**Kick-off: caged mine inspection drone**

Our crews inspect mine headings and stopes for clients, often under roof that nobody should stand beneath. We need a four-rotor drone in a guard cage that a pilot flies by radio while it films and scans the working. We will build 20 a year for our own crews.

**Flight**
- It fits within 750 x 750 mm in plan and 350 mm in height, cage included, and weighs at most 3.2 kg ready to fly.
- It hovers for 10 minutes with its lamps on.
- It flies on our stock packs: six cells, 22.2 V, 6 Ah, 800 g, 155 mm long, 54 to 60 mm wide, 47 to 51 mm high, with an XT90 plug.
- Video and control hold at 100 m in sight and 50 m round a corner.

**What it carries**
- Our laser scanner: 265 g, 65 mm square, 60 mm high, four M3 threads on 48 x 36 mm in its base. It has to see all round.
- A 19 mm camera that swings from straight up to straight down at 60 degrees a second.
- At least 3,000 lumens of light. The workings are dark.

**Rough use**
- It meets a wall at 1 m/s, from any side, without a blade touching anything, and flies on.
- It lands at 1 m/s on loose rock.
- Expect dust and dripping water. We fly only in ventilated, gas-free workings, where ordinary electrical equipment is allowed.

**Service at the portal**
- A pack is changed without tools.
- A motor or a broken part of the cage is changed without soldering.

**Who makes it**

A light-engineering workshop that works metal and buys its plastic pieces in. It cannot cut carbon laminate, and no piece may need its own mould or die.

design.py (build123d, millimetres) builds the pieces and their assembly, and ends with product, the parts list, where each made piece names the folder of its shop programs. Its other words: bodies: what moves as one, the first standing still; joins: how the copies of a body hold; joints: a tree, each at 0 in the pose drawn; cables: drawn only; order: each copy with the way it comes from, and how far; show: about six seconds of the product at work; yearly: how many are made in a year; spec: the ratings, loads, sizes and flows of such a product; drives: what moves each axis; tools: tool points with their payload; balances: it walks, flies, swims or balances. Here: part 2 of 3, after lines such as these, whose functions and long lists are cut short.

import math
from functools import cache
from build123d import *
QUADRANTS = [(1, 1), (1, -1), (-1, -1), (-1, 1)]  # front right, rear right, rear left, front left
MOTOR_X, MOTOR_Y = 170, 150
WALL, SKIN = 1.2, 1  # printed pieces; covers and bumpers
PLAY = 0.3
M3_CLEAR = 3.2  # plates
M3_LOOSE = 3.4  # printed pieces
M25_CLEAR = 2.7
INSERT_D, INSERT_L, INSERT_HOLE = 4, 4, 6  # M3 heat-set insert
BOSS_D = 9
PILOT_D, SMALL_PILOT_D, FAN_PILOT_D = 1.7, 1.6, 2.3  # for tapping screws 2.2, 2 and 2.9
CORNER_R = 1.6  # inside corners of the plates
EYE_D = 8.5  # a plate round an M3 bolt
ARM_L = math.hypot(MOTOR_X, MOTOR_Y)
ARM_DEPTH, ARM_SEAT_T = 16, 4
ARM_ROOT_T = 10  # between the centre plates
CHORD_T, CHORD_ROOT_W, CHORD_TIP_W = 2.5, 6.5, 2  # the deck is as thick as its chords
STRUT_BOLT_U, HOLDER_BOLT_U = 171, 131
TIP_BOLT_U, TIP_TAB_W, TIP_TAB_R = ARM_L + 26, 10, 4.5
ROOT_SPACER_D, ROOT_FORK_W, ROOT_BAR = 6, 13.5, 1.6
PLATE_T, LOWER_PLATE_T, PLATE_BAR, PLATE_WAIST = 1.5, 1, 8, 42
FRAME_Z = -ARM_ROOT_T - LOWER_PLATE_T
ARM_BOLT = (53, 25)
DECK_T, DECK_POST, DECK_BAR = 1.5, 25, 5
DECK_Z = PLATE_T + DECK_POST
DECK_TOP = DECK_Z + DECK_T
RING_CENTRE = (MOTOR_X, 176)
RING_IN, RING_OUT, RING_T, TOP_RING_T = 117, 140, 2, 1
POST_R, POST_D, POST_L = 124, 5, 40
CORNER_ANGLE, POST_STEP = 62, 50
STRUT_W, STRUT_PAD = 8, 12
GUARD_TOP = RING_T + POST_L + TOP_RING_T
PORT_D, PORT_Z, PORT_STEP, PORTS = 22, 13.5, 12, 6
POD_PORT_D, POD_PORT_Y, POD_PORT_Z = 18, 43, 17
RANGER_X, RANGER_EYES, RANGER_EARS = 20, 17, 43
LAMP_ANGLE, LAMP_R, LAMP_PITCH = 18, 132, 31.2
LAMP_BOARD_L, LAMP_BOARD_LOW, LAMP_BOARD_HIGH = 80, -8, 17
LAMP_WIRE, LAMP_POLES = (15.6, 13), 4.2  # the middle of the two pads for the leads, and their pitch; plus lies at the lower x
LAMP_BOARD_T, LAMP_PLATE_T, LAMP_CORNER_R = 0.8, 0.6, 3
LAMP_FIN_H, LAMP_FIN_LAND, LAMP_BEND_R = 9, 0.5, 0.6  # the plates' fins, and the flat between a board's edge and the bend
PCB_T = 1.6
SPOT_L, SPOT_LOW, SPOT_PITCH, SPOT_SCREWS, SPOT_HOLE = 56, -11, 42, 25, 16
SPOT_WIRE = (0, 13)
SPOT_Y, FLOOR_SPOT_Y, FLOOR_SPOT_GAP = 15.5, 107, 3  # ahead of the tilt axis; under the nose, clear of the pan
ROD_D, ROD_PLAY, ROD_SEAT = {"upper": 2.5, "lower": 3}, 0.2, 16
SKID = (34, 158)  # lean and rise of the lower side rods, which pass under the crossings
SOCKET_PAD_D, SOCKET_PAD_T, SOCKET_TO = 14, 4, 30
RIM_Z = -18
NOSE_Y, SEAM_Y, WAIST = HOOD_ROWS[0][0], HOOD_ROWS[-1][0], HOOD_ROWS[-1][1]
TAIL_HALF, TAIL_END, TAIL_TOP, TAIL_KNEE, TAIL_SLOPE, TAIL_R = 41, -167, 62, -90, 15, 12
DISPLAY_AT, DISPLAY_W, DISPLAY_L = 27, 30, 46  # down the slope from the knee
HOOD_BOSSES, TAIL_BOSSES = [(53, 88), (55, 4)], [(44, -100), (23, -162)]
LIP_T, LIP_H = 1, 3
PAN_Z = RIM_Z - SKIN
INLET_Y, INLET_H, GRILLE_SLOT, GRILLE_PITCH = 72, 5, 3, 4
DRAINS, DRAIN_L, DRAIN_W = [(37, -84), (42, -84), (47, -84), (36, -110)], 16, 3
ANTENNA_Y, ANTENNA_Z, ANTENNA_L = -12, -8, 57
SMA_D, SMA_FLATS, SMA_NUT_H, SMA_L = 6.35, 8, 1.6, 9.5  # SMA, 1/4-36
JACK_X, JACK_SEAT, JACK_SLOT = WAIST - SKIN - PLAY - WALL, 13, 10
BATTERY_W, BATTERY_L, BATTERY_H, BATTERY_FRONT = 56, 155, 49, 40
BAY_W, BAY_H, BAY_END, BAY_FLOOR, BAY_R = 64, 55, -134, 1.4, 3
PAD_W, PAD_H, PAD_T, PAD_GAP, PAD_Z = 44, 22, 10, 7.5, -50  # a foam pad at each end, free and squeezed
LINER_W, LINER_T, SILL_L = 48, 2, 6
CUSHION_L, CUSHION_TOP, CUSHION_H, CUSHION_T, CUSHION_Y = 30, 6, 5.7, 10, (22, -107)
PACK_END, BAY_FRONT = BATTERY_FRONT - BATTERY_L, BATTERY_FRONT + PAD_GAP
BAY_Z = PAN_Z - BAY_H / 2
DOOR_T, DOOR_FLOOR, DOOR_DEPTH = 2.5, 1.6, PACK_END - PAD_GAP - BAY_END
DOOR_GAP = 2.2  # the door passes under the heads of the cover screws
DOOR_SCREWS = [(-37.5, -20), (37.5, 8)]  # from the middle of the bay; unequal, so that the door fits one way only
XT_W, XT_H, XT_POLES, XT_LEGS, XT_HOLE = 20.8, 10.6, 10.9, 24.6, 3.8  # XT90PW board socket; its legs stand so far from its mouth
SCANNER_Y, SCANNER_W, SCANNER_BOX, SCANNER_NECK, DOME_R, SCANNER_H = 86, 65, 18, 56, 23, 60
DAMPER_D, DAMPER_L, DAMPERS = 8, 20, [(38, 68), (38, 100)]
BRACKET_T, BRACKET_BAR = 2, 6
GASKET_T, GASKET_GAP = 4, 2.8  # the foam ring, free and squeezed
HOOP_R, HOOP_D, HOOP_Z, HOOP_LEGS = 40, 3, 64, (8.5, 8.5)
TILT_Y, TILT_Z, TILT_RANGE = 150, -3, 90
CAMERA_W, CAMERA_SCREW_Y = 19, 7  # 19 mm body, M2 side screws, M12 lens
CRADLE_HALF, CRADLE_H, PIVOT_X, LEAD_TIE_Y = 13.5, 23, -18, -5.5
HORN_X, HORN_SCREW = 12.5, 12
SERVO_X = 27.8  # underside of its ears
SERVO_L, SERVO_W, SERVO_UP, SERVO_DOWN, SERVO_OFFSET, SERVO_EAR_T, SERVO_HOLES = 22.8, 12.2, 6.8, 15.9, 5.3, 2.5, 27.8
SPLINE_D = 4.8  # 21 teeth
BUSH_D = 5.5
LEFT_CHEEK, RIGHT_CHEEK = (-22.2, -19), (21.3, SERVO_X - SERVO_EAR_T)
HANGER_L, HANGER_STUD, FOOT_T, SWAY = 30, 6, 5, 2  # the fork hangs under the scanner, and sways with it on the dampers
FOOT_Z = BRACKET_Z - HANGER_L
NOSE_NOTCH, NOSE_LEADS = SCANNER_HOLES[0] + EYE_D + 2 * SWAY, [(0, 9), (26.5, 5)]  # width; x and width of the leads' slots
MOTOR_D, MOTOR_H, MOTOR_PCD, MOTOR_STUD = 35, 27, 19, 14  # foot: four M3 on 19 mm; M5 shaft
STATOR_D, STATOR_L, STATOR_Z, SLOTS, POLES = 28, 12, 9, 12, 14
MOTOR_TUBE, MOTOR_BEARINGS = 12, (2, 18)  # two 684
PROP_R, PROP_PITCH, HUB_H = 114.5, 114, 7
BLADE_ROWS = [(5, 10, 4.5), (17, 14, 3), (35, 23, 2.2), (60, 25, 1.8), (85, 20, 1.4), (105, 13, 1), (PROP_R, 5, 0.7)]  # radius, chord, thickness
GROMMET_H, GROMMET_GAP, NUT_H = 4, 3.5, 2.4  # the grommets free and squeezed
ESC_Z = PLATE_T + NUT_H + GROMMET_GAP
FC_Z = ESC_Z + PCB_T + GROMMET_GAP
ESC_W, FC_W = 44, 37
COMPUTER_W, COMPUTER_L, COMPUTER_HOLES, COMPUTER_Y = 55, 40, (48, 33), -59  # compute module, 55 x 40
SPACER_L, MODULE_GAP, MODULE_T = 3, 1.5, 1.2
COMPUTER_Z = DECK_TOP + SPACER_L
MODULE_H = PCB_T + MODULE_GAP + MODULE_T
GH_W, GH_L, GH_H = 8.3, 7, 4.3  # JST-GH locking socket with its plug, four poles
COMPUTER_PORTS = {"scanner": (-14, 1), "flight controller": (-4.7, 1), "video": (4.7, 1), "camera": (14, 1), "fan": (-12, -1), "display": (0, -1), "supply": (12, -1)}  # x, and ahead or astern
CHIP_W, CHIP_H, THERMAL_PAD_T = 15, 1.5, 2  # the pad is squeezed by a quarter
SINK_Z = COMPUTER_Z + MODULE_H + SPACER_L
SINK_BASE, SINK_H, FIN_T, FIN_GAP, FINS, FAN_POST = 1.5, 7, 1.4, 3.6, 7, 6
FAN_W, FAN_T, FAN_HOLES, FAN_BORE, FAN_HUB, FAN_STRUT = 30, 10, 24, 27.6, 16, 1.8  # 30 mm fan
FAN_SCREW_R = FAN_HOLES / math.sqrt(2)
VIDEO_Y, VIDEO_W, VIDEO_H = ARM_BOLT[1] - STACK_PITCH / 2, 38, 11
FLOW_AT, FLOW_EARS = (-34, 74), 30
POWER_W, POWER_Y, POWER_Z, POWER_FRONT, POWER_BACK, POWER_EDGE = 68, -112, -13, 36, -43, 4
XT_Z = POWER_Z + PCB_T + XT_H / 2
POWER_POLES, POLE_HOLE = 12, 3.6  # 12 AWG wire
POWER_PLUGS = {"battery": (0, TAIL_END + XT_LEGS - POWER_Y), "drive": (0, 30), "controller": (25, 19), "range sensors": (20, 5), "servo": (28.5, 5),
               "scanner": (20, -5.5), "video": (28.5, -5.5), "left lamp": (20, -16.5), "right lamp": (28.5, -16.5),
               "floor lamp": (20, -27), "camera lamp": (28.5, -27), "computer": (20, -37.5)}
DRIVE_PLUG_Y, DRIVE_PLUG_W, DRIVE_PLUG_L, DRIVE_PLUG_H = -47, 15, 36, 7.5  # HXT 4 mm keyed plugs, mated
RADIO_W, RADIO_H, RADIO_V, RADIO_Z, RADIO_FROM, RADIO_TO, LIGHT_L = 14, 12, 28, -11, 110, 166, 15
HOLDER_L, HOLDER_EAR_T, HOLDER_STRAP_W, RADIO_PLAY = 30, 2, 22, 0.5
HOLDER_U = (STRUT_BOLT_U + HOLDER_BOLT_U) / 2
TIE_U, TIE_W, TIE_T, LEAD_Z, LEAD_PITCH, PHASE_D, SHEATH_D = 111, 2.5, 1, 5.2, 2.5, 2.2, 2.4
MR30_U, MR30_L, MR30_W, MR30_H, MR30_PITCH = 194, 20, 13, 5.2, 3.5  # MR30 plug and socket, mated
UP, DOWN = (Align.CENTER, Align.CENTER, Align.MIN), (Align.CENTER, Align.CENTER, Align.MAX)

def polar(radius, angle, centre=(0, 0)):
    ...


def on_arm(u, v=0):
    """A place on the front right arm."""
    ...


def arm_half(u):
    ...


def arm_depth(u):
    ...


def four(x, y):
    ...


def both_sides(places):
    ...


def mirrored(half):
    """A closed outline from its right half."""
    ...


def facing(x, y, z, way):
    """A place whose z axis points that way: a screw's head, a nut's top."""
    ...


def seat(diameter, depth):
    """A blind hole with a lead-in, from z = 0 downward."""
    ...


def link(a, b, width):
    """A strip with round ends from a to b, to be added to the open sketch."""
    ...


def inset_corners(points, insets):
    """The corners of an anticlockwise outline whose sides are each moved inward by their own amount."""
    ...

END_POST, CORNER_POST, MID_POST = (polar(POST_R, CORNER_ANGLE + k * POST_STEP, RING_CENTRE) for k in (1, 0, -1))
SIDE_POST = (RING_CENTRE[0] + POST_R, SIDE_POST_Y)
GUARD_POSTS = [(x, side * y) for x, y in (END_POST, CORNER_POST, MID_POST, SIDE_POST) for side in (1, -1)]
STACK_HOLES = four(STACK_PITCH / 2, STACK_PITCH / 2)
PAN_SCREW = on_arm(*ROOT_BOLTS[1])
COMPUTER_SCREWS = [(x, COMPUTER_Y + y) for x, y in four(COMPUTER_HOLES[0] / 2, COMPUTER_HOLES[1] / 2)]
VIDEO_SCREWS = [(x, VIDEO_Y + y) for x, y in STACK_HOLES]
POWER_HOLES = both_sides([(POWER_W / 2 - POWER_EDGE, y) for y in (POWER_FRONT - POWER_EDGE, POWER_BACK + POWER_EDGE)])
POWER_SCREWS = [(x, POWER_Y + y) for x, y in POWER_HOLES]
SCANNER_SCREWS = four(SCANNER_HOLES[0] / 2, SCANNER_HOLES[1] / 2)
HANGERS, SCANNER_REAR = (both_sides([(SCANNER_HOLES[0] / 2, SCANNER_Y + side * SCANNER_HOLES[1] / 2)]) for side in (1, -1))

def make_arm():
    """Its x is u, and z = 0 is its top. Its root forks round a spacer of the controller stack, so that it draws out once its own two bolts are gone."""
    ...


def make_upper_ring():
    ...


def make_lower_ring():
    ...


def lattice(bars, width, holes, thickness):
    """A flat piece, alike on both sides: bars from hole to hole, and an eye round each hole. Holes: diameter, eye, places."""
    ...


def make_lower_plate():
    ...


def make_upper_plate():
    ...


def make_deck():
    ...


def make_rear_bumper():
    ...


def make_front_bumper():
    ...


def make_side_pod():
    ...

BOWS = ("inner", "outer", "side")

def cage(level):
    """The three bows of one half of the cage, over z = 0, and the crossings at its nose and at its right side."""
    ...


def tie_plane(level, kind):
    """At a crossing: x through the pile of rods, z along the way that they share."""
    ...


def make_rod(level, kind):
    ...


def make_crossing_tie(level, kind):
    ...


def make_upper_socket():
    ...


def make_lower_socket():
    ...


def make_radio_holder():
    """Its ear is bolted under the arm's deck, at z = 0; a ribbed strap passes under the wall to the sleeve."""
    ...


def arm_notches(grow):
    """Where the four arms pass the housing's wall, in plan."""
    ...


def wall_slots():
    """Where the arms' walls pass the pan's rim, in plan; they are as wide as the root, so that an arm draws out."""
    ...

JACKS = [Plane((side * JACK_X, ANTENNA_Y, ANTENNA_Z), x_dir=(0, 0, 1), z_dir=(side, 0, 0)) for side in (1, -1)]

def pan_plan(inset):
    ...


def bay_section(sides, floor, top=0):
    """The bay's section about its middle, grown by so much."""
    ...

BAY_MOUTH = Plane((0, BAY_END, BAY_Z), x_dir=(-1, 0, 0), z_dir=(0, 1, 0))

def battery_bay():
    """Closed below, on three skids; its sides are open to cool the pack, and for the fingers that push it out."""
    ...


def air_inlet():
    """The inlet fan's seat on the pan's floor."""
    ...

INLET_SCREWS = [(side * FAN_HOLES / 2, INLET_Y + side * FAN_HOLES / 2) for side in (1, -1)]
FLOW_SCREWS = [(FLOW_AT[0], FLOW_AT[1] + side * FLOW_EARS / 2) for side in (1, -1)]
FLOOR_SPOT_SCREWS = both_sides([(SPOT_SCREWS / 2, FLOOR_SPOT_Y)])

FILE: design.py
@cache
def make_belly_pan():
    tongue = SKIN + PLAY + LIP_T
    rim, lip_out, lip_in = (pan_plan(inset) for inset in (0, SKIN + PLAY, tongue))
    notches, bosses, bay, inlet = arm_notches(PLAY), both_sides([*HOOD_BOSSES, *TAIL_BOSSES]), battery_bay(), air_inlet()
    floor, slots = Plane.XY.offset(RIM_Z), wall_slots()
    short_hole, deep_hole = (seat(INSERT_D, INSERT_HOLE + more) for more in (-1, 1))
    with BuildPart() as pan:
        extrude(Pos(0, 0, PAN_Z) * rim, amount=SKIN, dir=(0, 0, 1))
        with BuildSketch(floor):  # the lip that locates both covers
            add(lip_out)
            add(lip_in, mode=Mode.SUBTRACT)
            with Locations(*bosses):
                Circle(BOSS_D / 2 + 1, mode=Mode.SUBTRACT)
        extrude(amount=LIP_H)
        with BuildSketch(floor):  # tongues that close the notches under the arms
            add(rim)
            add(lip_in, mode=Mode.SUBTRACT)
            add(notches, mode=Mode.INTERSECT)
        extrude(amount=FRAME_Z - PLAY - RIM_Z)
        with Locations(*[(side * (WAIST - tongue / 2), ANTENNA_Y - JACK_SLOT, RIM_Z) for side in (1, -1)]):
            Box(tongue, JACK_SLOT, FRAME_Z - PLAY - RIM_Z, align=UP)
        with Locations((0, NOSE_Y - tongue / 2, RIM_Z)):
            Box(NOSE_NOTCH - 2 * PLAY, tongue, FOOT_Z - FOOT_T - SWAY - RIM_Z, align=UP)
        for x, width in NOSE_LEADS:
            with Locations((x, NOSE_Y, FOOT_Z - FOOT_T)):
                Box(width, 10, SWAY + 6, align=DOWN, mode=Mode.SUBTRACT)
        extrude(Pos(0, 0, -ARM_DEPTH - 2 * PLAY) * slots, amount=ARM_DEPTH, dir=(0, 0, 1), mode=Mode.SUBTRACT)
        with Locations((0, TAIL_END + tongue / 2, RIM_Z)):  # props the battery socket
            Box(XT_W + 2 * PLAY, tongue, POWER_Z + PCB_T - PLAY - RIM_Z, align=UP)
        for places, top, bore in ((four(*PAN_SCREW), FRAME_Z, deep_hole), (POWER_SCREWS, POWER_Z, short_hole)):  # posts
            with Locations(*[(x, y, top) for x, y in places]):
                Cylinder(BOSS_D / 2 - 0.5, top - RIM_Z, align=DOWN)
                add(bore, mode=Mode.SUBTRACT)
        with Locations(*[(side * (JACK_X - 2 + (2 + WALL) / 2), ANTENNA_Y, RIM_Z) for side in (1, -1)]):  # seats that keep the jacks from turning
            Box(2 + WALL, JACK_SEAT, ANTENNA_Z + JACK_SEAT / 2 - RIM_Z, align=UP)
        with BuildSketch(*JACKS):
            RegularPolygon(SMA_FLATS / 2 + PLAY, 6, major_radius=False)
        extrude(amount=-2, mode=Mode.SUBTRACT)
        with Locations(*JACKS):
            Cylinder(SMA_D / 2 + 0.2, WALL, align=UP, mode=Mode.SUBTRACT)
        add(bay)
        with Locations((0, INLET_Y, RIM_Z)):
            add(inlet)
        with BuildSketch(floor):  # the inlet's grille, and drains under the vents that let the air out too
            with Locations((0, INLET_Y)):
                with GridLocations(GRILLE_PITCH, 0, 6, 1):
                    Rectangle(GRILLE_SLOT, FAN_W)
                Circle(FAN_BORE / 2 - PLAY, mode=Mode.INTERSECT)
            with Locations(*both_sides(DRAINS)):
                SlotOverall(DRAIN_L, DRAIN_W, rotation=90)
        extrude(amount=-SKIN, mode=Mode.SUBTRACT)
        with Locations(*[(x, y, RIM_Z) for x, y in [*FLOW_SCREWS, *FLOOR_SPOT_SCREWS]]):  # seats of the downward sensor and its lamp
            Cylinder(2.5, 5, align=UP)
        with Locations(*[(x, y, PAN_Z) for x, y in FLOOR_SPOT_SCREWS]):
            Cylinder(2.5, FLOOR_SPOT_GAP, align=DOWN)
        for places, diameter in (([*FLOW_SCREWS, *FLOOR_SPOT_SCREWS], PILOT_D), (INLET_SCREWS, FAN_PILOT_D), (bosses, M3_LOOSE)):
            with Locations(*[(x, y, RIM_Z) for x, y in places]):
                Hole(diameter / 2, 2 * INLET_H)
        with Locations(*[(x, y, RIM_Z) for x, y in [*four(*ARM_BOLT), FLOW_AT, (0, FLOOR_SPOT_Y - SPOT_WIRE[1])]]):  # for the driver at the arms' bolts, and for two leads
            Cylinder(3.3, SKIN, align=DOWN, mode=Mode.SUBTRACT)
    return pan.part


@cache
def make_battery_door():
    """Its z runs into the bay. A tub: its flat floor presses the pack between the two pads as the thumb screws draw it home."""
    flange, tub, hollow = bay_section(WALL, BAY_FLOOR, -DOOR_GAP), bay_section(-PLAY, -PLAY, -DOOR_GAP), bay_section(-PLAY - SKIN, -PLAY - SKIN, -DOOR_GAP - SKIN)
    with BuildPart() as door:
        with BuildSketch():
            add(flange)
            add([link((x, y), (x / 2, y), BOSS_D) for x, y in DOOR_SCREWS])
        extrude(amount=-DOOR_T)
        extrude(tub, amount=DOOR_DEPTH, dir=(0, 0, 1))
        chamfer(door.edges().group_by(Axis.Z)[-1], 0.8)
        extrude(Pos(0, 0, -DOOR_T) * hollow, amount=DOOR_T + DOOR_DEPTH - DOOR_FLOOR, dir=(0, 0, 1), mode=Mode.SUBTRACT)
        with Locations((0, PAD_Z - BAY_Z, -DOOR_T)):  # a rib to pull it by
            Box(30, DOOR_FLOOR, DOOR_T + DOOR_DEPTH, align=UP)
        with BuildSketch(), Locations((0, BAY_H / 2)):  # the leads' way
            RectangleRounded(32, 2 * (PAN_Z - PAD_Z) - PAD_H - 2, 5)
        extrude(amount=DOOR_DEPTH, both=True, mode=Mode.SUBTRACT)
        with Locations(*DOOR_SCREWS):
            Hole(M3_LOOSE / 2)
    return door.part


@cache
def make_battery_pad():
    with BuildPart() as pad:
        with BuildSketch():
            RectangleRounded(PAD_W, PAD_H, 4)
        extrude(amount=PAD_T)
    return pad.part


@cache
def make_battery_liner():
    with BuildPart() as liner:
        with BuildSketch():
            RectangleRounded(LINER_W, BATTERY_L + 1, 4)
        extrude(amount=LINER_T)
    return liner.part


@cache
def make_battery_cushion():
    """It is stuck on by its long edge, and the pack rides up its slopes."""
    with BuildPart() as cushion:
        with BuildSketch():
            Polygon(*mirrored([(CUSHION_L / 2, 0), (CUSHION_L / 2, 1), (CUSHION_TOP / 2, CUSHION_H)]), align=None)
        extrude(amount=CUSHION_T)
    return cushion.part


# ---------------------------------------------------------------- scanner and camera mounts

@cache
def make_scanner_bracket():
    (front, rear), (back, ahead) = SCANNER_SCREWS[:2], [(x, y - SCANNER_Y) for x, y in DAMPERS]
    bars = [[back, (0, rear[1])], [rear, front], [ahead, front, (0, front[1])]]
    return lattice(bars, BRACKET_BAR, [(M3_CLEAR, EYE_D, [*SCANNER_SCREWS, *both_sides([back, ahead])])], BRACKET_T)


@cache
def make_scanner_gasket():
    with BuildPart() as gasket:
        with BuildSketch():
            Circle(SCANNER_W / 2)
            Circle(SCANNER_NECK / 2 + 0.2, mode=Mode.SUBTRACT)
        extrude(amount=GASKET_T)
    return gasket.part


@cache
def make_scanner_hoop():
    with BuildPart() as hoop:
        with BuildLine(Plane.XZ) as path:
            Line((HOOP_R, -HOOP_LEGS[0]), (HOOP_R, 0))
            CenterArc((0, 0), HOOP_R, 0, 180)
            Line((-HOOP_R, 0), (-HOOP_R, -HOOP_LEGS[1]))
        with BuildSketch(Plane((HOOP_R, 0, -HOOP_LEGS[0]))):
            Circle(HOOP_D / 2)
        sweep(path=path.wire())
    return hoop.part


SERVO_SCREWS = [-SERVO_OFFSET + side * SERVO_HOLES / 2 for side in (1, -1)]


@cache
def make_camera_fork():
    """About the tilt axis, which is its x."""
    root, top = NOSE_Y + SWAY + 0.5 - TILT_Y, FOOT_Z - TILT_Z
    feet, bush_seat = [(x, y - TILT_Y) for x, y in HANGERS], seat(BUSH_D, LEFT_CHEEK[1] - LEFT_CHEEK[0])
    with BuildPart() as fork:
        with BuildSketch(Plane.XY.offset(top)):
            bar = root + 2.5 - EYE_D / 2
            add([link((x, y), (x, bar), EYE_D) for x, y in feet])
            add(link(*[(x, bar) for x, _ in feet], EYE_D))
            with Locations(*feet):
                Circle(M3_LOOSE / 2, mode=Mode.SUBTRACT)
        extrude(amount=-FOOT_T)
        with BuildSketch(Plane.YZ.offset(LEFT_CHEEK[0])):
            Polygon((root, top - FOOT_T - 3), (0, -7), (0, 7), (root, top + 1), align=None)
            Circle(7)
        extrude(amount=LEFT_CHEEK[1] - LEFT_CHEEK[0])
        with Locations(facing(LEFT_CHEEK[1], 0, 0, (1, 0, 0))):
            add(bush_seat, mode=Mode.SUBTRACT)
        with BuildSketch(Plane.YZ.offset(RIGHT_CHEEK[0])) as cheek:  # the servo lies astern, out of the lamp's sweep
            with Locations((root, 0)):
                Rectangle(SERVO_SCREWS[0] + 3.5 - root, SERVO_W + 5, align=(Align.MIN, Align.CENTER))
            fillet(cheek.vertices().group_by(Axis.X)[-1], 7)
            with Locations((-SERVO_OFFSET, 0)):
                Rectangle(SERVO_L + 0.5, SERVO_W + 0.5, mode=Mode.SUBTRACT)
            with Locations(*[(y, 0) for y in SERVO_SCREWS]):
                Circle(SMALL_PILOT_D / 2, mode=Mode.SUBTRACT)
        extrude(amount=RIGHT_CHEEK[1] - RIGHT_CHEEK[0])
    return fork.part


def horn_plan(grow):
    with BuildSketch() as plan:
        Circle(3.6 + grow)
        add(link((0, 0), (0, -HORN_SCREW), 5 + 2 * grow))
    return plan.sketch


@cache
def make_camera_cradle():
    pocket, insert_hole = horn_plan(0.2), seat(INSERT_D, 7.5)
    with BuildPart() as cradle:
        with BuildSketch(Plane.XZ.offset(-CAMERA_SCREW_Y - 4)):
            RectangleRounded(2 * CRADLE_HALF, CRADLE_H, 2)
        extrude(amount=CAMERA_SCREW_Y + 11)
        with BuildSketch(Plane.YZ.offset(CRADLE_HALF)):
            add(link((0, 0), (0, -HORN_SCREW), 8))
        extrude(amount=-8)
        with Locations(facing(PIVOT_X, 0, 0, (-1, 0, 0))):
            Cylinder(4, -PIVOT_X, align=DOWN)
            add(insert_hole, mode=Mode.SUBTRACT)
        with Locations((0, 0, -CAMERA_W / 2 - 0.1)):  # open on top, so that the two screws draw its cheeks onto the camera
            Box(CAMERA_W + PLAY, 40, 2 * CAMERA_W, align=UP, mode=Mode.SUBTRACT)
        extrude(Plane.YZ.offset(HORN_X) * pocket, amount=2, dir=(1, 0, 0), mode=Mode.SUBTRACT)
        with Locations(facing(HORN_X, 0, -HORN_SCREW, (1, 0, 0))):
            Cylinder(PILOT_D / 2, 6, align=DOWN, mode=Mode.SUBTRACT)
        with Locations(*[facing(x, y, 0, (0, 1, 0)) for x, y in both_sides([(SPOT_SCREWS / 2, SPOT_Y - LAMP_PLATE_T)])]):  # the lamp's seats
            Cylinder(2.5, 5.6, align=DOWN)
            Cylinder(PILOT_D / 2, 5.8, align=DOWN, mode=Mode.SUBTRACT)
        with Locations((0, CAMERA_SCREW_Y, 0)):
            Cylinder(1.2, 2 * CRADLE_HALF, rotation=(0, 90, 0), mode=Mode.SUBTRACT)
    return cradle.part


# ---------------------------------------------------------------- boards and heat sink

@cache
def make_power_board():
    with BuildPart() as board:
        with BuildSketch():
            with Locations((0, (POWER_FRONT + POWER_BACK) / 2)):
                RectangleRounded(POWER_W, POWER_FRONT - POWER_BACK, 3)
            with Locations(*POWER_HOLES):
                Circle(M3_CLEAR / 2, mode=Mode.SUBTRACT)
            for plug, pitch, diameter in (("battery", XT_POLES, XT_HOLE), ("drive", POWER_POLES, POLE_HOLE)):
                with Locations(POWER_PLUGS[plug]), GridLocations(pitch, 0, 2, 1):
                    Circle(diameter / 2, mode=Mode.SUBTRACT)
        extrude(amount=PCB_T)
    return board.part


def lamp_openings(screws, hole=0, wire=None):
    with BuildSketch() as openings:
        with GridLocations(screws, 0, 2, 1):
            Circle(M25_CLEAR / 2)
        if hole:
            Circle(hole / 2)
        if wire:
            with Locations(wire):
                SlotOverall(10, 5)
    return openings.sketch


def lamp_blank(length, low, high, thickness, openings):
    """A lamp's board, or the plate behind it before it is folded."""
    with BuildPart() as blank:
        with BuildSketch():
            with Locations((0, (low + high) / 2)):
                RectangleRounded(length, high - low, LAMP_CORNER_R)
            add(openings, mode=Mode.SUBTRACT)
        extrude(amount=thickness)
    return blank.part


def cooling_plate(length, low, openings, way):
    """It takes the LEDs' heat from the back of their board; its long edges are folded into fins, toward the lenses (1) or away from them (-1)."""
    inside = LAMP_BOARD_HIGH - low + 2 * (LAMP_FIN_LAND + LAMP_BEND_R)
    tips = LAMP_PLATE_T / 2 + way * (LAMP_FIN_H - LAMP_PLATE_T / 2)
    with BuildPart() as plate:
        with BuildSketch(Plane.YZ), Locations(((low + LAMP_BOARD_HIGH) / 2, tips)):
            RectangleRounded(inside + 2 * LAMP_PLATE_T, 2 * LAMP_FIN_H, LAMP_BEND_R + LAMP_PLATE_T)
            RectangleRounded(inside, 2 * (LAMP_FIN_H - LAMP_PLATE_T), LAMP_BEND_R, mode=Mode.SUBTRACT)
        extrude(amount=length / 2, both=True)
        split(bisect_by=Plane((0, 0, tips), z_dir=(0, 0, -way)))
        fillet(plate.edges().filter_by(Axis.Y).filter_by_position(Axis.Z, tips - 0.1, tips + 0.1), LAMP_CORNER_R)
        extrude(openings, amount=LAMP_PLATE_T, dir=(0, 0, 1), mode=Mode.SUBTRACT)
    return plate.part


LAMP_PLATE = (LAMP_BOARD_L, LAMP_BOARD_LOW, lamp_openings(LAMP_PITCH, wire=LAMP_WIRE), -1)
SPOT_PLATE = (SPOT_L, SPOT_LOW, lamp_openings(SPOT_SCREWS, SPOT_HOLE, SPOT_WIRE), 1)


@cache
def make_lamp_board():
    return lamp_blank(LAMP_BOARD_L, LAMP_BOARD_LOW, LAMP_BOARD_HIGH, LAMP_BOARD_T, lamp_openings(LAMP_PITCH))


@cache
def make_lamp_plate():
    return cooling_plate(*LAMP_PLATE)


@cache
def make_spot_board():
    return lamp_blank(SPOT_L, SPOT_LOW, LAMP_BOARD_HIGH, LAMP_BOARD_T, lamp_openings(SPOT_SCREWS, SPOT_HOLE))


@cache
def make_spot_plate():
    return cooling_plate(*SPOT_PLATE)


SINK_HOLES, FAN_POSTS = four(COMPUTER_HOLES[0] / 2, COMPUTER_HOLES[1] / 2), both_sides([(FAN_SCREW_R, 0)])
FIN_BLOCK = FINS * (FIN_T + FIN_GAP) - FIN_GAP


@cache
def make_heat_sink():
    """The fan stands on its fins and on two posts, and blows out at both ends."""
    with BuildPart() as sink:
        with BuildSketch():
            RectangleRounded(COMPUTER_W, COMPUTER_L, 3)
        extrude(amount=SINK_BASE)
        with BuildSketch() as block:
            Rectangle(FIN_BLOCK, COMPUTER_L)
            RectangleRounded(2 * FAN_SCREW_R + FAN_POST, FAN_POST, 2)
            fillet([v for v in block.vertices() if abs(abs(v.X) - FIN_BLOCK / 2) < 0.01 and abs(v.Y) < FAN_POST], CORNER_R)
            with GridLocations(FIN_T + FIN_GAP, 0, FINS - 1, 1):
                Rectangle(FIN_GAP, COMPUTER_L, mode=Mode.SUBTRACT)
        extrude(amount=SINK_H)
        with Locations(*SINK_HOLES):
            Hole(M25_CLEAR / 2)
        with Locations(*FAN_POSTS):
            Hole(3 / 2)  # M3
    return sink.part


# ---------------------------------------------------------------- bought: motor and propeller

@cache
def make_motor_base():
    with BuildPart() as base:
        with BuildSketch():
            Circle(MOTOR_D / 2 - 1.5)
            with PolarLocations(MOTOR_D / 2 - 1.5, 4, 45):
                Circle(5, mode=Mode.SUBTRACT)
            with PolarLocations(MOTOR_PCD / 2, 4):
                Circle(1.5, mode=Mode.SUBTRACT)
        extrude(amount=4.5)
        Cylinder(MOTOR_TUBE / 2, MOTOR_BEARINGS[1] + 4, align=UP)
        Hole(3.5)
        Cylinder(4.5, MOTOR_BEARINGS[0] + 4, align=UP, mode=Mode.SUBTRACT)
        with Locations((0, 0, MOTOR_BEARINGS[1])):
            Cylinder(4.5, 4, align=UP, mode=Mode.SUBTRACT)
    return base.part


@cache
def make_motor_stator():
    with BuildPart() as stator:
        with BuildSketch(Plane.XY.offset(STATOR_Z)):
            Circle(STATOR_D / 2)
            Circle(STATOR_D / 2 - 1, mode=Mode.SUBTRACT)
            with PolarLocations(STATOR_D / 2, SLOTS, 180 / SLOTS):
                Rectangle(3, 1.5, mode=Mode.SUBTRACT)
            with PolarLocations(10, SLOTS):
                Rectangle(7, 1.8)
            Circle(7.5)
            Circle(MOTOR_TUBE / 2, mode=Mode.SUBTRACT)
        extrude(amount=STATOR_L)
    return stator.part


@cache
def make_motor_winding():
    with BuildPart() as winding:
        with BuildSketch(*[Plane((*polar(8, a), STATOR_Z + STATOR_L / 2), x_dir=(0, 0, 1), z_dir=polar(1, a)) for a in range(0, 360, 360 // SLOTS)]):
            RectangleRounded(STATOR_L + 4, 4, 1.5)
            Rectangle(STATOR_L, 1.8, mode=Mode.SUBTRACT)
        extrude(amount=4.7)
        with BuildSketch(Plane.XY.offset(STATOR_Z - 2.5)):  # the coils' links
            Circle(10)
            Circle(8.5, mode=Mode.SUBTRACT)
        extrude(amount=1)
    return winding.part


@cache
def make_motor_bearing():  # 684
    return sleeve(9, 4, 4, 0.2)


@cache
def make_motor_magnet_ring():
    with BuildPart() as ring:
        with BuildSketch(Plane.XY.offset(5)):
            Circle(MOTOR_D / 2)
            Circle(MOTOR_D / 2 - 1.2, mode=Mode.SUBTRACT)
        extrude(amount=MOTOR_H - 9)
        with BuildSketch(Plane.XY.offset(STATOR_Z)), PolarLocations(STATOR_D / 2 + 1.4, POLES):
            Rectangle(2.2, 5)
        extrude(amount=STATOR_L)
    return ring.part


@cache
def make_motor_bell():
    with BuildPart() as bell:
        with BuildSketch(Plane.XZ):
            rim, shaft, tip = MOTOR_D / 2, 1.98, MOTOR_H + MOTOR_STUD
            Polygon((0, 0.5), (3, 0.5), (3, 1.9), (shaft, 1.9), (shaft, 22.1), (3, 22.1), (3, 24), (rim - 1.2, 24), (rim - 1.2, 23), (rim, 23), (rim, 24.5),
                    (rim - 1.5, 26), (7, 26), (7, MOTOR_H), (2.5, MOTOR_H), (2.5, tip - 0.5), (2, tip), (0, tip), align=None)
        revolve(axis=Axis.Z)
        with BuildSketch(Plane.XY.offset(24)), PolarLocations(11.5, 6):
            RectangleRounded(6.5, 7, 2)
        extrude(amount=2, mode=Mode.SUBTRACT)
    return bell.part


@cache
def make_propeller_cw():
    with BuildPart() as blade:
        for radius, chord, thick in BLADE_ROWS:
            angle = min(math.degrees(math.atan(PROP_PITCH / (2 * math.pi * radius))), 10 + radius / 2)
            with BuildSketch(Plane((radius, 0, HUB_H / 2), x_dir=(0, *polar(1, -angle)), z_dir=(1, 0, 0))):
                Ellipse(chord / 2, thick / 2)
        loft()
    with BuildPart() as prop:
        Cylinder(7.5, HUB_H, align=UP)
        with PolarLocations(0, 2):
            add(blade.part)
        Hole(2.55)  # M5 shaft
    return prop.part


@cache
def make_propeller_ccw():
    return mirror(make_propeller_cw(), about=Plane.XZ)


# ---------------------------------------------------------------- bought: units

@cache
def make_scanner():
    with BuildPart() as scanner:
        with BuildSketch():
            RectangleRounded(SCANNER_W, SCANNER_W, 12)
        extrude(amount=SCANNER_BOX)
        Cylinder(SCANNER_NECK / 2, SCANNER_H - DOME_R - 1, align=UP)
        chamfer(scanner.edges().group_by(Axis.Z)[-1], 3)
        with Locations((0, -SCANNER_W / 2 - 5, SCANNER_BOX / 2)):  # its angled plug
            Box(22, 10, 11)
        with Locations(*SCANNER_SCREWS):
            Cylinder(1.5, 6, align=UP, mode=Mode.SUBTRACT)
    return scanner.part


@cache
def make_scanner_dome():
    with BuildPart() as dome:
        with BuildSketch(Plane.XZ):
            with BuildLine():
                Polyline((0, DOME_R + 1), (0, 0), (DOME_R, 0), (DOME_R, 1))
                CenterArc((0, 1), DOME_R, 0, 90)
            make_face()
        revolve(axis=Axis.Z)
    return dome.part


@cache
def make_battery():
    with BuildPart() as pack:
        Box(BATTERY_W, BATTERY_L, BATTERY_H)
        fillet(pack.edges().filter_by(Axis.Y), 3.5)
    return pack.part


@cache
def make_battery_socket():
    """XT90PW; its z points out of its mouth, and its two legs go down through the board."""
    with BuildPart() as socket:
        with BuildSketch():
            RectangleRounded(XT_W, XT_H, 1)
        extrude(amount=-XT_LEGS - 2.5)
        with BuildSketch():
            RectangleRounded(19, 8.4, 2)
            with GridLocations(XT_POLES, 0, 2, 1):
                Circle(2.25, mode=Mode.SUBTRACT)
        extrude(amount=-9, mode=Mode.SUBTRACT)
        with Locations(*[facing(side * XT_POLES / 2, -XT_H / 2, -XT_LEGS, (0, -1, 0)) for side in (1, -1)]):
            Cylinder(XT_HOLE / 2 - 0.1, PCB_T + 1.5, align=UP)
    return socket.part


@cache
def make_drive_plug():
    with BuildPart() as plug:
        with BuildSketch(Plane.XZ), Locations((0, DRIVE_PLUG_H / 2)):
            RectangleRounded(DRIVE_PLUG_W, DRIVE_PLUG_H, 3)
        extrude(amount=DRIVE_PLUG_L / 2, both=True)
    return plug.part


@cache
def make_battery_plug():
    with BuildPart() as plug:
        with BuildSketch():
            RectangleRounded(22, 11, 2.5)
        extrude(amount=18)
        fillet(plug.edges().group_by(Axis.Z)[-1], 1.5)
        with BuildSketch():
            RectangleRounded(19, 8.4, 2)
            with GridLocations(XT_POLES, 0, 2, 1):
                Circle(2.25, mode=Mode.SUBTRACT)
        extrude(amount=-8.5)
    return plug.part


@cache
def make_balance_plug():  # JST-XH, seven poles
    with BuildPart() as plug:
        Box(5, 8, 20)
        with Locations((0, -4, 0)), Locations(Plane.XZ), GridLocations(0, 2.5, 1, 7):
            Box(1.6, 1.6, 6, mode=Mode.SUBTRACT)
    return plug.part


def stack_board(width, parts):
    with BuildPart() as board:
        with BuildSketch():
            RectangleRounded(width, width, 3)
            with Locations(*STACK_HOLES):
                Circle(M3_CLEAR / 2, mode=Mode.SUBTRACT)
        extrude(amount=PCB_T)
        for x, y, *size in parts:
            with Locations((x, y, PCB_T)):
                Box(*size, align=UP)
    return board.part


@cache
def make_speed_controller():
    switches = [(x, y, 5, 6, 1) for x in (-15, -8.5, 8.5, 15) for y in (-7, 0, 7)]
    return stack_board(ESC_W, [*switches, (0, 0, 6, 6, 1), (0, 19, 11, 4.5, 3)])


@cache
def make_flight_controller():
    plugs = [(x, y, 4.5, 9, 3.5) for x in (-16, 16) for y in (-5.5, 5.5)] + [(x, y, 9, 4.5, 3.5) for x in (-5.5, 5.5) for y in (-16, 16)]
    return stack_board(FC_W, [*plugs, (0, -3, 14, 14, 1.5), (0, 9, 10, 4.5, 3.5)])


@cache
def make_computer():
    """A module on its carrier, which has locking sockets underneath."""
    with BuildPart() as computer:
        for z, thickness in ((0, PCB_T), (MODULE_H - MODULE_T, MODULE_T)):
            with BuildSketch(Plane.XY.offset(z)):
                RectangleRounded(COMPUTER_W, COMPUTER_L, 3)
            extrude(amount=thickness)
        with BuildSketch(Plane.XY.offset(PCB_T)):
            with Locations(*SINK_HOLES):
                Circle(2.5)
            with GridLocations(0, COMPUTER_HOLES[1], 1, 2):
                Rectangle(23, 3)
        extrude(amount=MODULE_GAP)
        with Locations((0, 0, MODULE_H)):
            Box(CHIP_W, CHIP_W, CHIP_H, align=UP)
            with GridLocations(2 * CHIP_W, 0, 2, 1):
                Box(10, 14, 1, align=UP)
        with Locations(*[(x, way * (COMPUTER_L - GH_L) / 2) for x, way in COMPUTER_PORTS.values()]):
            Box(GH_W, GH_L, GH_H, align=DOWN)
        with Locations(*SINK_HOLES):
            Hole(M25_CLEAR / 2)
    return computer.part


@cache
def make_fan_frame():
    """It blows toward -z, and its lead leaves at -y."""
    with BuildPart() as frame:
        with BuildSketch():
            RectangleRounded(FAN_W, FAN_W, 2.5)
            Circle(FAN_BORE / 2, mode=Mode.SUBTRACT)
            with GridLocations(FAN_HOLES, FAN_HOLES, 2, 2):
                Circle(M3_CLEAR / 2, mode=Mode.SUBTRACT)
        extrude(amount=FAN_T)
        with BuildSketch():
            Circle(FAN_HUB / 2)
            with PolarLocations((FAN_HUB + FAN_BORE) / 4, 3, -90):
                Rectangle((FAN_BORE - FAN_HUB) / 2 + 1, 3.4)
        extrude(amount=FAN_STRUT)
    return frame.part


@cache
def make_fan_rotor():
    low, high = FAN_STRUT + 0.4, FAN_T - 0.5
    with BuildPart() as rotor:
        with Locations((0, 0, (low + high) / 2)):
            Cylinder(FAN_HUB / 2, high - low)
            with PolarLocations(FAN_HUB / 2 + 1.8, 7):
                Box(5.6, 7.5, 0.7, rotation=(48, 0, 0))
    return rotor.part


@cache
def make_thermal_pad():
    with BuildPart() as pad:
        Box(CHIP_W, CHIP_W, THERMAL_PAD_T, align=UP)
    return pad.part


@cache
def make_video_radio():
    with BuildPart() as radio:
        with BuildSketch():
            RectangleRounded(VIDEO_W, VIDEO_W, 4)
        extrude(amount=VIDEO_H)
        with Locations((0, 0, VIDEO_H)), GridLocations(4, 0, 6, 1):
            Box(2, VIDEO_W, 3, align=DOWN, mode=Mode.SUBTRACT)
        with Locations(*STACK_HOLES):
            Cylinder(1.5, 6, align=UP, mode=Mode.SUBTRACT)
    return radio.part


@cache
def make_display():
    with BuildPart() as display:
        Box(DISPLAY_W + 7, DISPLAY_L + 6, 3.5, align=DOWN)
        with BuildSketch():
            RectangleRounded(DISPLAY_W - 2 * PLAY, DISPLAY_L - 2 * PLAY, 3 - PLAY)
        extrude(amount=SKIN - PLAY)
        with Locations((0, DISPLAY_L / 4, -3.5)):  # its socket
            Box(GH_W, GH_L, GH_H, align=DOWN)
    return display.part


def eared_sensor(size, ears, eyes, eye_d, eye_z):
    """It looks along z; z = 0 is the face of its ears that lies on the seat."""
    with BuildPart() as sensor:
        with BuildSketch():
            SlotCenterToCenter(ears, 6)
            with GridLocations(ears, 0, 2, 1):
                Circle(1.2, mode=Mode.SUBTRACT)
        extrude(amount=eye_z)
        with BuildSketch(Plane.XY.offset(min(eye_z, 0))):
            RectangleRounded(*size[:2], 3)
        extrude(amount=size[2])
        with Locations((0, 0, min(eye_z, 0) + size[2])), GridLocations(eyes, 0, 2, 1):
            Cylinder(eye_d / 2, 2, align=UP)
    return sensor.part


@cache
def make_range_sensor():
    return eared_sensor((35, 20, 12), RANGER_EARS, RANGER_EYES, 9, -2)


@cache
def make_flow_sensor():
    return eared_sensor((23, 18, 7), FLOW_EARS, 11, 7, 2)


@cache
def make_camera():
    with BuildPart() as camera:
        Box(CAMERA_W, 20, CAMERA_W)
        fillet(camera.edges().filter_by(Axis.Y), 1.5)
        with Locations(facing(0, 10, 0, (0, 1, 0))):
            Cylinder(6, 4, align=UP)
            with Locations((0, 0, 4)):
                Cylinder(7.5, 7, align=UP)
            with Locations((0, 0, 11)):
                Cylinder(6, 1, align=DOWN, mode=Mode.SUBTRACT)
        with Locations(*[facing(side * CAMERA_W / 2, CAMERA_SCREW_Y, 0, (side, 0, 0)) for side in (1, -1)]):
            Cylinder(1, 5, align=DOWN, mode=Mode.SUBTRACT)
    return camera.part

@cache
def make_servo_case():
    with BuildPart() as case:
        with BuildSketch(Plane.XY.offset(-SERVO_DOWN)), Locations((-SERVO_OFFSET, 0)):
            RectangleRounded(SERVO_L, SERVO_W, 0.6)
        extrude(amount=SERVO_DOWN + SERVO_UP)
        with BuildSketch(), Locations((-SERVO_OFFSET, 0)):
            RectangleRounded(SERVO_HOLES + 4.5, SERVO_W, 1)
            with GridLocations(SERVO_HOLES, 0, 2, 1):
                Circle(1, mode=Mode.SUBTRACT)
        extrude(amount=SERVO_EAR_T)
        with BuildSketch(Plane.XY.offset(SERVO_UP)):
            Circle(5.8)
            with Locations((-6.6, 0)):
                Circle(2.8)
        extrude(amount=4)
        with Locations((0, 0, SERVO_UP + 4)):
            Cylinder(SPLINE_D / 2 + 0.05, 2, align=DOWN, mode=Mode.SUBTRACT)
    return case.part


def spline_plan(tight=0):
    with BuildSketch() as spline:
        Polygon(*[polar((SPLINE_D - tight) / 2 - 0.25 * (k % 2), k * 180 / 21) for k in range(42)], align=None)
    return spline.sketch


@cache
def make_servo_output():
    spline = spline_plan()
    with BuildPart() as output:
        with Locations((0, 0, SERVO_UP + 2)):
            Cylinder(SPLINE_D / 2, 2.4, align=UP)
        extrude(Pos(0, 0, SERVO_UP + 4.4) * spline, amount=2.6)
    return output.part


@cache
def make_servo_horn():
    arm, spline = horn_plan(0), spline_plan(0.04)
    with BuildPart() as horn:
        extrude(arm, amount=1.5, dir=(0, 0, 1))
        Cylinder(3.4, 4, align=UP)
        extrude(Pos(0, 0, 1.5) * Rot(0, 0, 90) * spline, amount=2.5, mode=Mode.SUBTRACT)
        with Locations((0, -HORN_SCREW)):
            Hole(1.15)
    return horn.part


@cache
def make_radio_stick():
    with BuildPart() as stick:
        with BuildSketch(Plane.YZ):
            RectangleRounded(RADIO_W, RADIO_H, 2)
        extrude(amount=RADIO_TO - RADIO_FROM)
    return stick.part


@cache
def make_status_light():
    with BuildPart() as light:
        with BuildSketch(Plane.YZ):
            RectangleRounded(RADIO_W, RADIO_H, 3)
        extrude(amount=LIGHT_L)
        fillet(light.edges().group_by(Axis.X)[-1], 2.5)
    return light.part


@cache
def make_antenna_jack():
    """z = 0 is the inside of the wall."""
    with BuildPart() as jack:
        with BuildSketch():
            RegularPolygon(SMA_FLATS / 2, 6, major_radius=False)
        extrude(amount=-2)
        Cylinder(SMA_D / 2, SMA_L, align=UP)
        Cylinder(1.5, 6, align=DOWN)
    return jack.part


@cache
def make_antenna():
    with BuildPart() as whip:
        Cylinder(4.5, 10, align=UP)
        with Locations((0, 0, 10)):
            Cone(3.2, 2.2, ANTENNA_L - 10, align=UP)
        fillet(whip.edges().group_by(Axis.Z)[-1], 1.5)
        Cylinder(SMA_D / 2, SMA_L - 2, align=UP, mode=Mode.SUBTRACT)
    return whip.part


def collimator(diameter, height, foot, hollow_d, hollow_h):
    with BuildPart() as lens:
        with BuildSketch(Plane.XZ):
            Polygon((hollow_d / 2, 0), (foot / 2, 0), (diameter / 2, height - 1.5), (diameter / 2, height), (0, height), (0, hollow_h), (hollow_d / 2, hollow_h), align=None)
        revolve(axis=Axis.Z)
    return lens.part


@cache
def make_lamp_lens():
    return collimator(20, 11, 12, 7, 4.5)


@cache
def make_spot_lens():
    return collimator(11, 7, 8.5, 5.6, 3)


# ---------------------------------------------------------------- bought: fasteners

@cache
def sleeve(outside, bore, length, edge=0.2):
    with BuildPart() as part:
        Cylinder(outside / 2, length, align=UP)
        chamfer(part.edges().filter_by(GeomType.CIRCLE), edge)
        Hole(bore / 2)
    return part.part


@cache
def make_damper():
    with BuildPart() as damper:
        Cylinder(DAMPER_D / 2, DAMPER_L, align=UP)
        with Locations(Plane.XY, Plane((0, 0, DAMPER_L), z_dir=(0, 0, -1))):
            Cylinder(1.5, 5.5, align=UP, mode=Mode.SUBTRACT)
    return damper.part


@cache
def make_hanger():
    with BuildPart() as hanger:
        with BuildSketch():
            RegularPolygon(5.5 / 2, 6, major_radius=False)
        extrude(amount=-HANGER_L)
        Cylinder(1.5, HANGER_STUD, align=UP)
        with Locations((0, 0, -HANGER_L)):
            Cylinder(1.5, 8, align=UP, mode=Mode.SUBTRACT)
    return hanger.part


@cache
def make_insert(length=INSERT_L):
    with BuildPart() as insert:
        Cylinder(INSERT_D / 2, length, align=DOWN)
        Hole(1.5)
    return insert.part


@cache
def make_screw(d, length, head_d, head_h, round_r, key):
    """A button, pan or cap head screw."""
    with BuildPart() as screw:
        Cylinder(head_d / 2, head_h, align=UP)
        fillet(screw.edges().group_by(Axis.Z)[-1], round_r)
        Cylinder(d / 2, length, align=DOWN)
        chamfer(screw.edges().group_by(Axis.Z)[0], d / 8)
        with BuildSketch(Plane.XY.offset(head_h)):
            RegularPolygon(key / 2, 6, major_radius=False)
        extrude(amount=-0.6 * head_h, mode=Mode.SUBTRACT)
    return screw.part


def make_m3_screw(length):  # ISO 7380
    return make_screw(3, length, 5.7, 1.65, 1.4, 2)


def make_tapping_screw(length):
    return make_screw(2.2, length, 4.2, 1.8, 0.8, 1.5)


@cache
def make_nut(d, flats, height, collar=0):
    with BuildPart() as nut:
        with BuildSketch():
            RegularPolygon(flats / 2, 6, major_radius=False)
        extrude(amount=height)
        if collar:
            Cylinder(flats / 2 - 0.2, height + collar, align=UP)
            fillet(nut.edges().group_by(Axis.Z)[-1], 0.5)
        Hole(d / 2)
    return nut.part


@cache
def make_propeller_nut():
    with BuildPart() as nut:
        add(make_nut(5, 8, 4.7, 1.5))
        Cylinder(6, 1, align=UP)
        Hole(2.5)
    return nut.part


@cache
def make_thumb_screw():
    with BuildPart() as screw:
        with Locations((0, 0, 7.5)):
            Cylinder(6, 2.5, align=DOWN)
            with PolarLocations(6, 34):
                Box(0.6, 0.6, 2.5, rotation=(0, 0, 45), align=DOWN, mode=Mode.SUBTRACT)
        Cylinder(3, 5, align=UP)
        Cylinder(1.5, 10, align=DOWN)
    return screw.part


@cache
def make_pivot_screw():
    head = make_screw(4, 6, 7, 3, 0.3, 2)
    with BuildPart() as screw:
        with Locations((0, 0, 6)):
            add(head)
        Cylinder(1.5, 7, align=DOWN)
    return screw.part


@cache
def make_pivot_bush():
    with BuildPart() as bush:
        Cylinder(9.5 / 2, 0.75, align=UP)
        Cylinder(BUSH_D / 2, 3.25, align=DOWN)
        Hole(4.06 / 2)
    return bush.part


@cache
def make_motor_plug():
    with BuildPart() as plug:
        with BuildSketch(Plane.YZ), Locations((0, MR30_H / 2)):
            RectangleRounded(MR30_W, MR30_H, 1)
        extrude(amount=MR30_L / 2, both=True)
    return plug.part


@cache
def make_cable_tie(half, depth, crown):
    """Round an arm, a strut or the cradle and what lies on it, which reaches to the crown; its z runs along the leads."""
    loop = mirrored([(half, -depth), (half, 0.3), crown])
    with BuildPart() as tie:
        with BuildSketch():
            Polygon(*inset_corners(loop, [-TIE_T] * len(loop)), align=None)
            Polygon(*loop, align=None, mode=Mode.SUBTRACT)
        extrude(amount=TIE_W / 2, both=True)
        with Locations((0, -depth - 2.3, 0)):
            Box(5, 3.6, 4.7)
    return tie.part


# ---------------------------------------------------------------- places

FLIP = Rot(180, 0, 0)
LEVELS = {"upper": Pos(0, 0, GUARD_TOP), "lower": FLIP}
SIDES = [Rot(0, 0, 0), Rot(0, 0, 180)]
HEIGHT = SKID[1] * math.cos(math.radians(SKID[0])) + ROD_D["lower"] / 2
AIR = Pos(0, 0, HEIGHT)
HEADINGS = [math.degrees(math.atan2(sy * MOTOR_Y, sx * MOTOR_X)) for sx, sy in QUADRANTS]
ARMS = [AIR * Rot(0, 0, heading) for heading in HEADINGS]
MOTORS = [arm * Pos(ARM_L, 0) * Rot(0, 0, 45) for arm in ARMS]
CORNERS = [AIR * Pos(sx * RING_CENTRE[0], sy * RING_CENTRE[1], RING_T) * Rot(0, 0, math.degrees(math.atan2(sy * math.sin(math.radians(CORNER_ANGLE)), sx * math.cos(math.radians(CORNER_ANGLE))))) for sx, sy in QUADRANTS]
OUTWARD = Plane((0, 0, 0), x_dir=(0, 1, 0), z_dir=(1, 0, 0)).location
LAMPS = [CORNERS[k] * Rot(0, 0, side * LAMP_ANGLE) * Pos(LAMP_R - LAMP_BOARD_T, 0, PORT_Z) * OUTWARD for k, side in ((0, 1), (3, -1))]
PODS = [AIR * side * Pos(SIDE_POST[0], 0, RING_T) for side in SIDES]
RANGERS = [pod * Pos(RANGER_X, 0, POD_PORT_Z) * OUTWARD for pod in PODS]
TILT = AIR * Pos(0, TILT_Y, TILT_Z)
SERVO = TILT * Plane((SERVO_X, 0, 0), x_dir=(0, 1, 0), z_dir=(-1, 0, 0)).location
SPOTS = [TILT * Plane((0, SPOT_Y, 0), x_dir=(-1, 0, 0), z_dir=(0, 1, 0)).location, AIR * Pos(0, FLOOR_SPOT_Y, PAN_Z - FLOOR_SPOT_GAP - LAMP_PLATE_T) * FLIP]
FANS = [AIR * Pos(0, COMPUTER_Y, SINK_Z + SINK_H) * Rot(0, 0, -45), AIR * Pos(0, INLET_Y, RIM_Z + INLET_H + FAN_T) * Rot(0, 180, 0)]
SOCKET = AIR * Plane.XZ.offset(-TAIL_END).location * Pos(0, XT_Z)
DOOR = AIR * BAY_MOUTH.location
THUMB_SCREWS = [DOOR * Pos(x, y) * FLIP for x, y in DOOR_SCREWS]
PADS = [AIR * Plane((0, y, PAD_Z), x_dir=(1, 0, 0), z_dir=(0, way, 0)).location for y, way in ((BAY_FRONT, -1), (PACK_END - PAD_GAP, 1))]
CUSHIONS = [AIR * place * Pos(0, 0, -CUSHION_T / 2) for place in (
    *[Pos(side * BAY_W / 2, y, BAY_Z) * Rot(0, 0, side * 90) for y in CUSHION_Y for side in (1, -1)],
    Plane((0, sum(CUSHION_Y) / 2, PAN_Z), x_dir=(0, 1, 0), z_dir=(-1, 0, 0)).location)]
STICKS = [ARMS[k] * Pos(0, side * RADIO_V, RADIO_Z - RADIO_PLAY / 2) for k, side in ((1, -1), (2, 1))]
ANTENNAS = [AIR * jack.location for jack in JACKS]


def mid_strut(sx, sy, post):
    node, end = (Vector(sx * x, sy * y, RING_T) for x, y in (on_arm(STRUT_BOLT_U), post))
    return AIR * Plane((node + end) / 2, x_dir=end - node, z_dir=(0, 0, 1)).location


WIRED_STRUTS = [mid_strut(sx, sy, END_POST if sy > 0 else SIDE_POST) for sx, sy in QUADRANTS]  # lamps in front, range sensors behind


def at(places, z, turned=False):
    """Places on the airframe at one height, upright or upside down."""
    return [AIR * Pos(x, y, z) * (FLIP if turned else Rot(0, 0, 0)) for x, y in places]


def in_cage(level, place):
    return [AIR * LEVELS[level] * side * place for side in SIDES]


def sockets(level):
    return [AIR * LEVELS[level] * side * end for kind in BOWS for side in SIDES for end in cage(level)[kind].sockets]


def pair(place, pitch, z):
    """Two screws that go in along the place's z."""
    return [place * Pos(side * pitch / 2, 0, z) * FLIP for side in (1, -1)]


if __name__ == "__main__":
    stack_nuts = FC_Z + PCB_T + GROMMET_GAP
    nodes = four(*on_arm(STRUT_BOLT_U))
    strut_bolts, holder_bolts = [nodes[0], nodes[3], *four(*on_arm(TIP_BOLT_U))], four(*on_arm(HOLDER_BOLT_U))[1:3]
    under_holder = -CHORD_T - HOLDER_EAR_T
    strut_nuts = [*at(strut_bolts[:2], -CHORD_T, True), *at(strut_bolts[2:], -ARM_SEAT_T, True)]
    motor_feet = [m * Pos(*polar(MOTOR_PCD / 2, 90 * k), -ARM_SEAT_T) * FLIP for m in MOTORS for k in range(4)]
    assembly = Compound(children=[
        *[arm * make_arm() for arm in ARMS],  # Arm
        AIR * Pos(0, 0, FRAME_Z) * make_lower_plate(),  # Lower plate-1
        AIR * make_upper_plate(),  # Upper plate-1
        AIR * Pos(0, 0, DECK_Z) * make_deck(),  # Deck-1
        *[p * sleeve(POST_D, 3, DECK_POST) for p in at(four(*ARM_BOLT), PLATE_T)],  # Deck standoff
        *[p * make_m3_screw(18) for p in at(four(*ARM_BOLT), FRAME_Z, True)],  # Arm bolt
        *[p * make_m3_screw(35) for p in at(STACK_HOLES, FRAME_Z, True)],  # Stack bolt
        *[p * sleeve(ROOT_SPACER_D, M3_CLEAR, ARM_ROOT_T) for p in at(STACK_HOLES, -ARM_ROOT_T)],  # Root spacer
        *[p * make_nut(3, 5.5, NUT_H) for p in at(STACK_HOLES, PLATE_T)],  # Stack nut
        *[p * sleeve(6, 3, GROMMET_H, 0.6) for z in (ESC_Z, FC_Z, stack_nuts) for p in at(STACK_HOLES, z - (GROMMET_GAP + GROMMET_H) / 2)],  # Stack grommet
        AIR * Pos(0, 0, ESC_Z) * make_speed_controller(),  # Speed controller-1
        AIR * Pos(0, 0, FC_Z) * make_flight_controller(),  # Flight controller-1
        *[p * make_nut(3, 5.5, NUT_H, 1.6) for p in at(STACK_HOLES, stack_nuts)],  # Stack lock nut
        *[p * make_m3_screw(6) for p in at(four(*ARM_BOLT), DECK_TOP)],  # Deck screw
        *[p * sleeve(5, M25_CLEAR, SPACER_L) for z in (DECK_TOP, COMPUTER_Z + MODULE_H) for p in at(COMPUTER_SCREWS, z)],  # Computer spacer
        AIR * Pos(0, COMPUTER_Y, COMPUTER_Z) * make_computer(),  # Computer-1
        AIR * Pos(0, COMPUTER_Y, COMPUTER_Z + MODULE_H + CHIP_H) * make_thermal_pad(),  # Thermal pad-1
        AIR * Pos(0, COMPUTER_Y, SINK_Z) * make_heat_sink(),  # Heat sink-1
        *[p * make_screw(2.5, 16, 4.5, 2.5, 0.25, 2) for p in at(COMPUTER_SCREWS, SINK_Z + SINK_BASE)],  # Computer screw
        *[p * make_nut(2.5, 5, 2) for p in at(COMPUTER_SCREWS, DECK_Z, True)],  # Computer nut
        *[fan * make_fan_frame() for fan in FANS],  # Fan frame
        *[fan * make_fan_rotor() for fan in FANS],  # Fan rotor
        *[p * make_m3_screw(14) for p in at([(x, COMPUTER_Y) for x, _ in FAN_POSTS], SINK_Z + SINK_H + FAN_T)],  # Sink fan screw
        *[p * make_screw(2.9, 16, 5.6, 2.2, 1, 2) for p in at(INLET_SCREWS, RIM_Z + INLET_H + FAN_T)],  # Inlet fan screw
        AIR * Pos(0, DRIVE_PLUG_Y, PLATE_T) * make_drive_plug(),  # Drive plug-1
        AIR * Pos(0, VIDEO_Y, DECK_TOP) * make_video_radio(),  # Video radio-1
        *[p * make_m3_screw(6) for p in at(VIDEO_SCREWS, DECK_Z, True)],  # Video radio screw

        *[m * make_motor_base() for m in MOTORS],  # Motor base
        *[m * make_motor_stator() for m in MOTORS],  # Motor stator
        *[m * make_motor_winding() for m in MOTORS],  # Motor winding
        *[m * Pos(0, 0, z) * make_motor_bearing() for m in MOTORS for z in MOTOR_BEARINGS],  # Motor bearing
        *[m * make_motor_magnet_ring() for m in MOTORS],  # Motor magnet ring
        *[m * make_motor_bell() for m in MOTORS],  # Motor bell
        *[p * make_m3_screw(8) for p in motor_feet],  # Motor screw
        *[m * Pos(0, 0, MOTOR_H) * Rot(0, 0, 45) * make_propeller_ccw() for m in MOTORS[0::2]],  # Anticlockwise propeller
        *[m * Pos(0, 0, MOTOR_H) * Rot(0, 0, 45) * make_propeller_cw() for m in MOTORS[1::2]],  # Clockwise propeller
        *[m * Pos(0, 0, MOTOR_H + HUB_H) * make_propeller_nut() for m in MOTORS],  # Propeller nut
        *[arm * Pos(MR30_U, 0) * make_motor_plug() for arm in ARMS],  # Motor plug
        *[arm * Pos(TIE_U, 0) * OUTWARD * make_cable_tie(arm_half(TIE_U - TIE_W / 2), arm_depth(TIE_U), (8, SHEATH_D + 0.1)) for arm in ARMS],  # Cable tie
        *[arm * Pos(MR30_U, 0) * OUTWARD * make_cable_tie(arm_half(MR30_U - TIE_W / 2), arm_depth(MR30_U - TIE_W / 2), (MR30_W / 2, MR30_H)) for arm in ARMS],  # Plug tie
        *[strut * OUTWARD * make_cable_tie(STRUT_W / 2, RING_T, (2.2, SHEATH_D + 0.1)) for strut in WIRED_STRUTS],  # Strut tie

        *[AIR * side * make_lower_ring() for side in SIDES],  # Lower ring
        *[AIR * side * Pos(0, 0, RING_T + POST_L) * make_upper_ring() for side in SIDES],  # Upper ring
        *[p * make_m3_screw(14) for p in [*at(strut_bolts, RING_T), *at(holder_bolts, 0)]],  # Strut bolt
        *[p * make_m3_screw(14) for p in at(nodes[1:3], RING_T)],  # Holder bolt
        *[p * make_nut(3, 5.5, NUT_H, 1.6) for p in [*strut_nuts, *at([*holder_bolts, *nodes[1:3]], under_holder, True)]],  # Strut nut
        *[AIR * side * Pos(x, y, RING_T) * sleeve(POST_D, 3, POST_L) for side in SIDES for x, y in GUARD_POSTS],  # Guard standoff
        *[CORNERS[k] * make_front_bumper() for k in (0, 3)],  # Front bumper
        *[CORNERS[k] * make_rear_bumper() for k in (1, 2)],  # Rear bumper
        *[lamp * make_lamp_board() for lamp in LAMPS],  # Lamp board
        *[lamp * Pos(k * LAMP_PITCH, 0, LAMP_BOARD_T) * make_lamp_lens() for lamp in LAMPS for k in (-1, 0, 1)],  # Lamp lens
        *[lamp * Pos(0, 0, -LAMP_PLATE_T) * make_lamp_plate() for lamp in LAMPS],  # Lamp plate
        *[p * make_tapping_screw(9.5) for lamp in LAMPS for p in pair(lamp, LAMP_PITCH, -LAMP_PLATE_T)],  # Lamp screw
        *[spot * make_spot_board() for spot in SPOTS],  # Spot board
        *[spot * Pos(side * SPOT_PITCH / 2, 0, LAMP_BOARD_T) * make_spot_lens() for spot in SPOTS for side in (1, -1)],  # Spot lens
        *[spot * Pos(0, 0, -LAMP_PLATE_T) * make_spot_plate() for spot in SPOTS],  # Spot plate
        *[spot * Pos(side * SPOT_SCREWS / 2, 0, LAMP_BOARD_T) * make_tapping_screw(6.5) for spot in SPOTS for side in (1, -1)],  # Spot screw
        *[pod * make_side_pod() for pod in PODS],  # Side pod
        *[ranger * make_range_sensor() for ranger in RANGERS],  # Range sensor
        *[p * make_tapping_screw(6.5) for ranger in RANGERS for p in pair(ranger, RANGER_EARS, -2)],  # Range sensor screw
        *[p * make_m3_screw(8) for p in [*at(four(*MID_POST), GUARD_TOP), *at(four(*MID_POST), 0, True)]],  # Ring screw

        *[p * make_rod("upper", "inner") for p in in_cage("upper", cage("upper")["inner"].plane.location)],  # Upper inner rod
        *[p * make_rod("upper", "outer") for p in in_cage("upper", cage("upper")["outer"].plane.location)],  # Upper outer rod
        *[p * make_rod("upper", "side") for p in in_cage("upper", cage("upper")["side"].plane.location)],  # Upper side rod
        *[p * make_crossing_tie("upper", "end") for p in in_cage("upper", tie_plane("upper", "end").location)],  # Upper end tie
        *[p * make_crossing_tie("upper", "flank") for p in in_cage("upper", tie_plane("upper", "flank").location)],  # Upper flank tie
        *[p * make_upper_socket() for p in sockets("upper")],  # Upper socket
        *[p * Pos(0, 0, SOCKET_PAD_T) * make_m3_screw(10) for p in sockets("upper")],  # Upper socket screw
        *[p * make_rod("lower", "inner") for p in in_cage("lower", cage("lower")["inner"].plane.location)],  # Lower inner rod
        *[p * make_rod("lower", "outer") for p in in_cage("lower", cage("lower")["outer"].plane.location)],  # Lower outer rod
        *[p * make_rod("lower", "side") for p in in_cage("lower", cage("lower")["side"].plane.location)],  # Lower side rod
        *[p * make_crossing_tie("lower", "end") for p in in_cage("lower", tie_plane("lower", "end").location)],  # Lower end tie
        *[p * make_crossing_tie("lower", "flank") for p in in_cage("lower", tie_plane("lower", "flank").location)],  # Lower flank tie
        *[p * make_lower_socket() for p in sockets("lower")],  # Lower socket
        *[p * Pos(0, 0, SOCKET_PAD_T) * make_m3_screw(12) for p in sockets("lower")],  # Lower socket screw

        *[ARMS[k] * Pos(HOLDER_U, 0, -CHORD_T) * Rot(0, 0, turn) * make_radio_holder() for k, turn in ((1, 180), (2, 0))],  # Radio holder
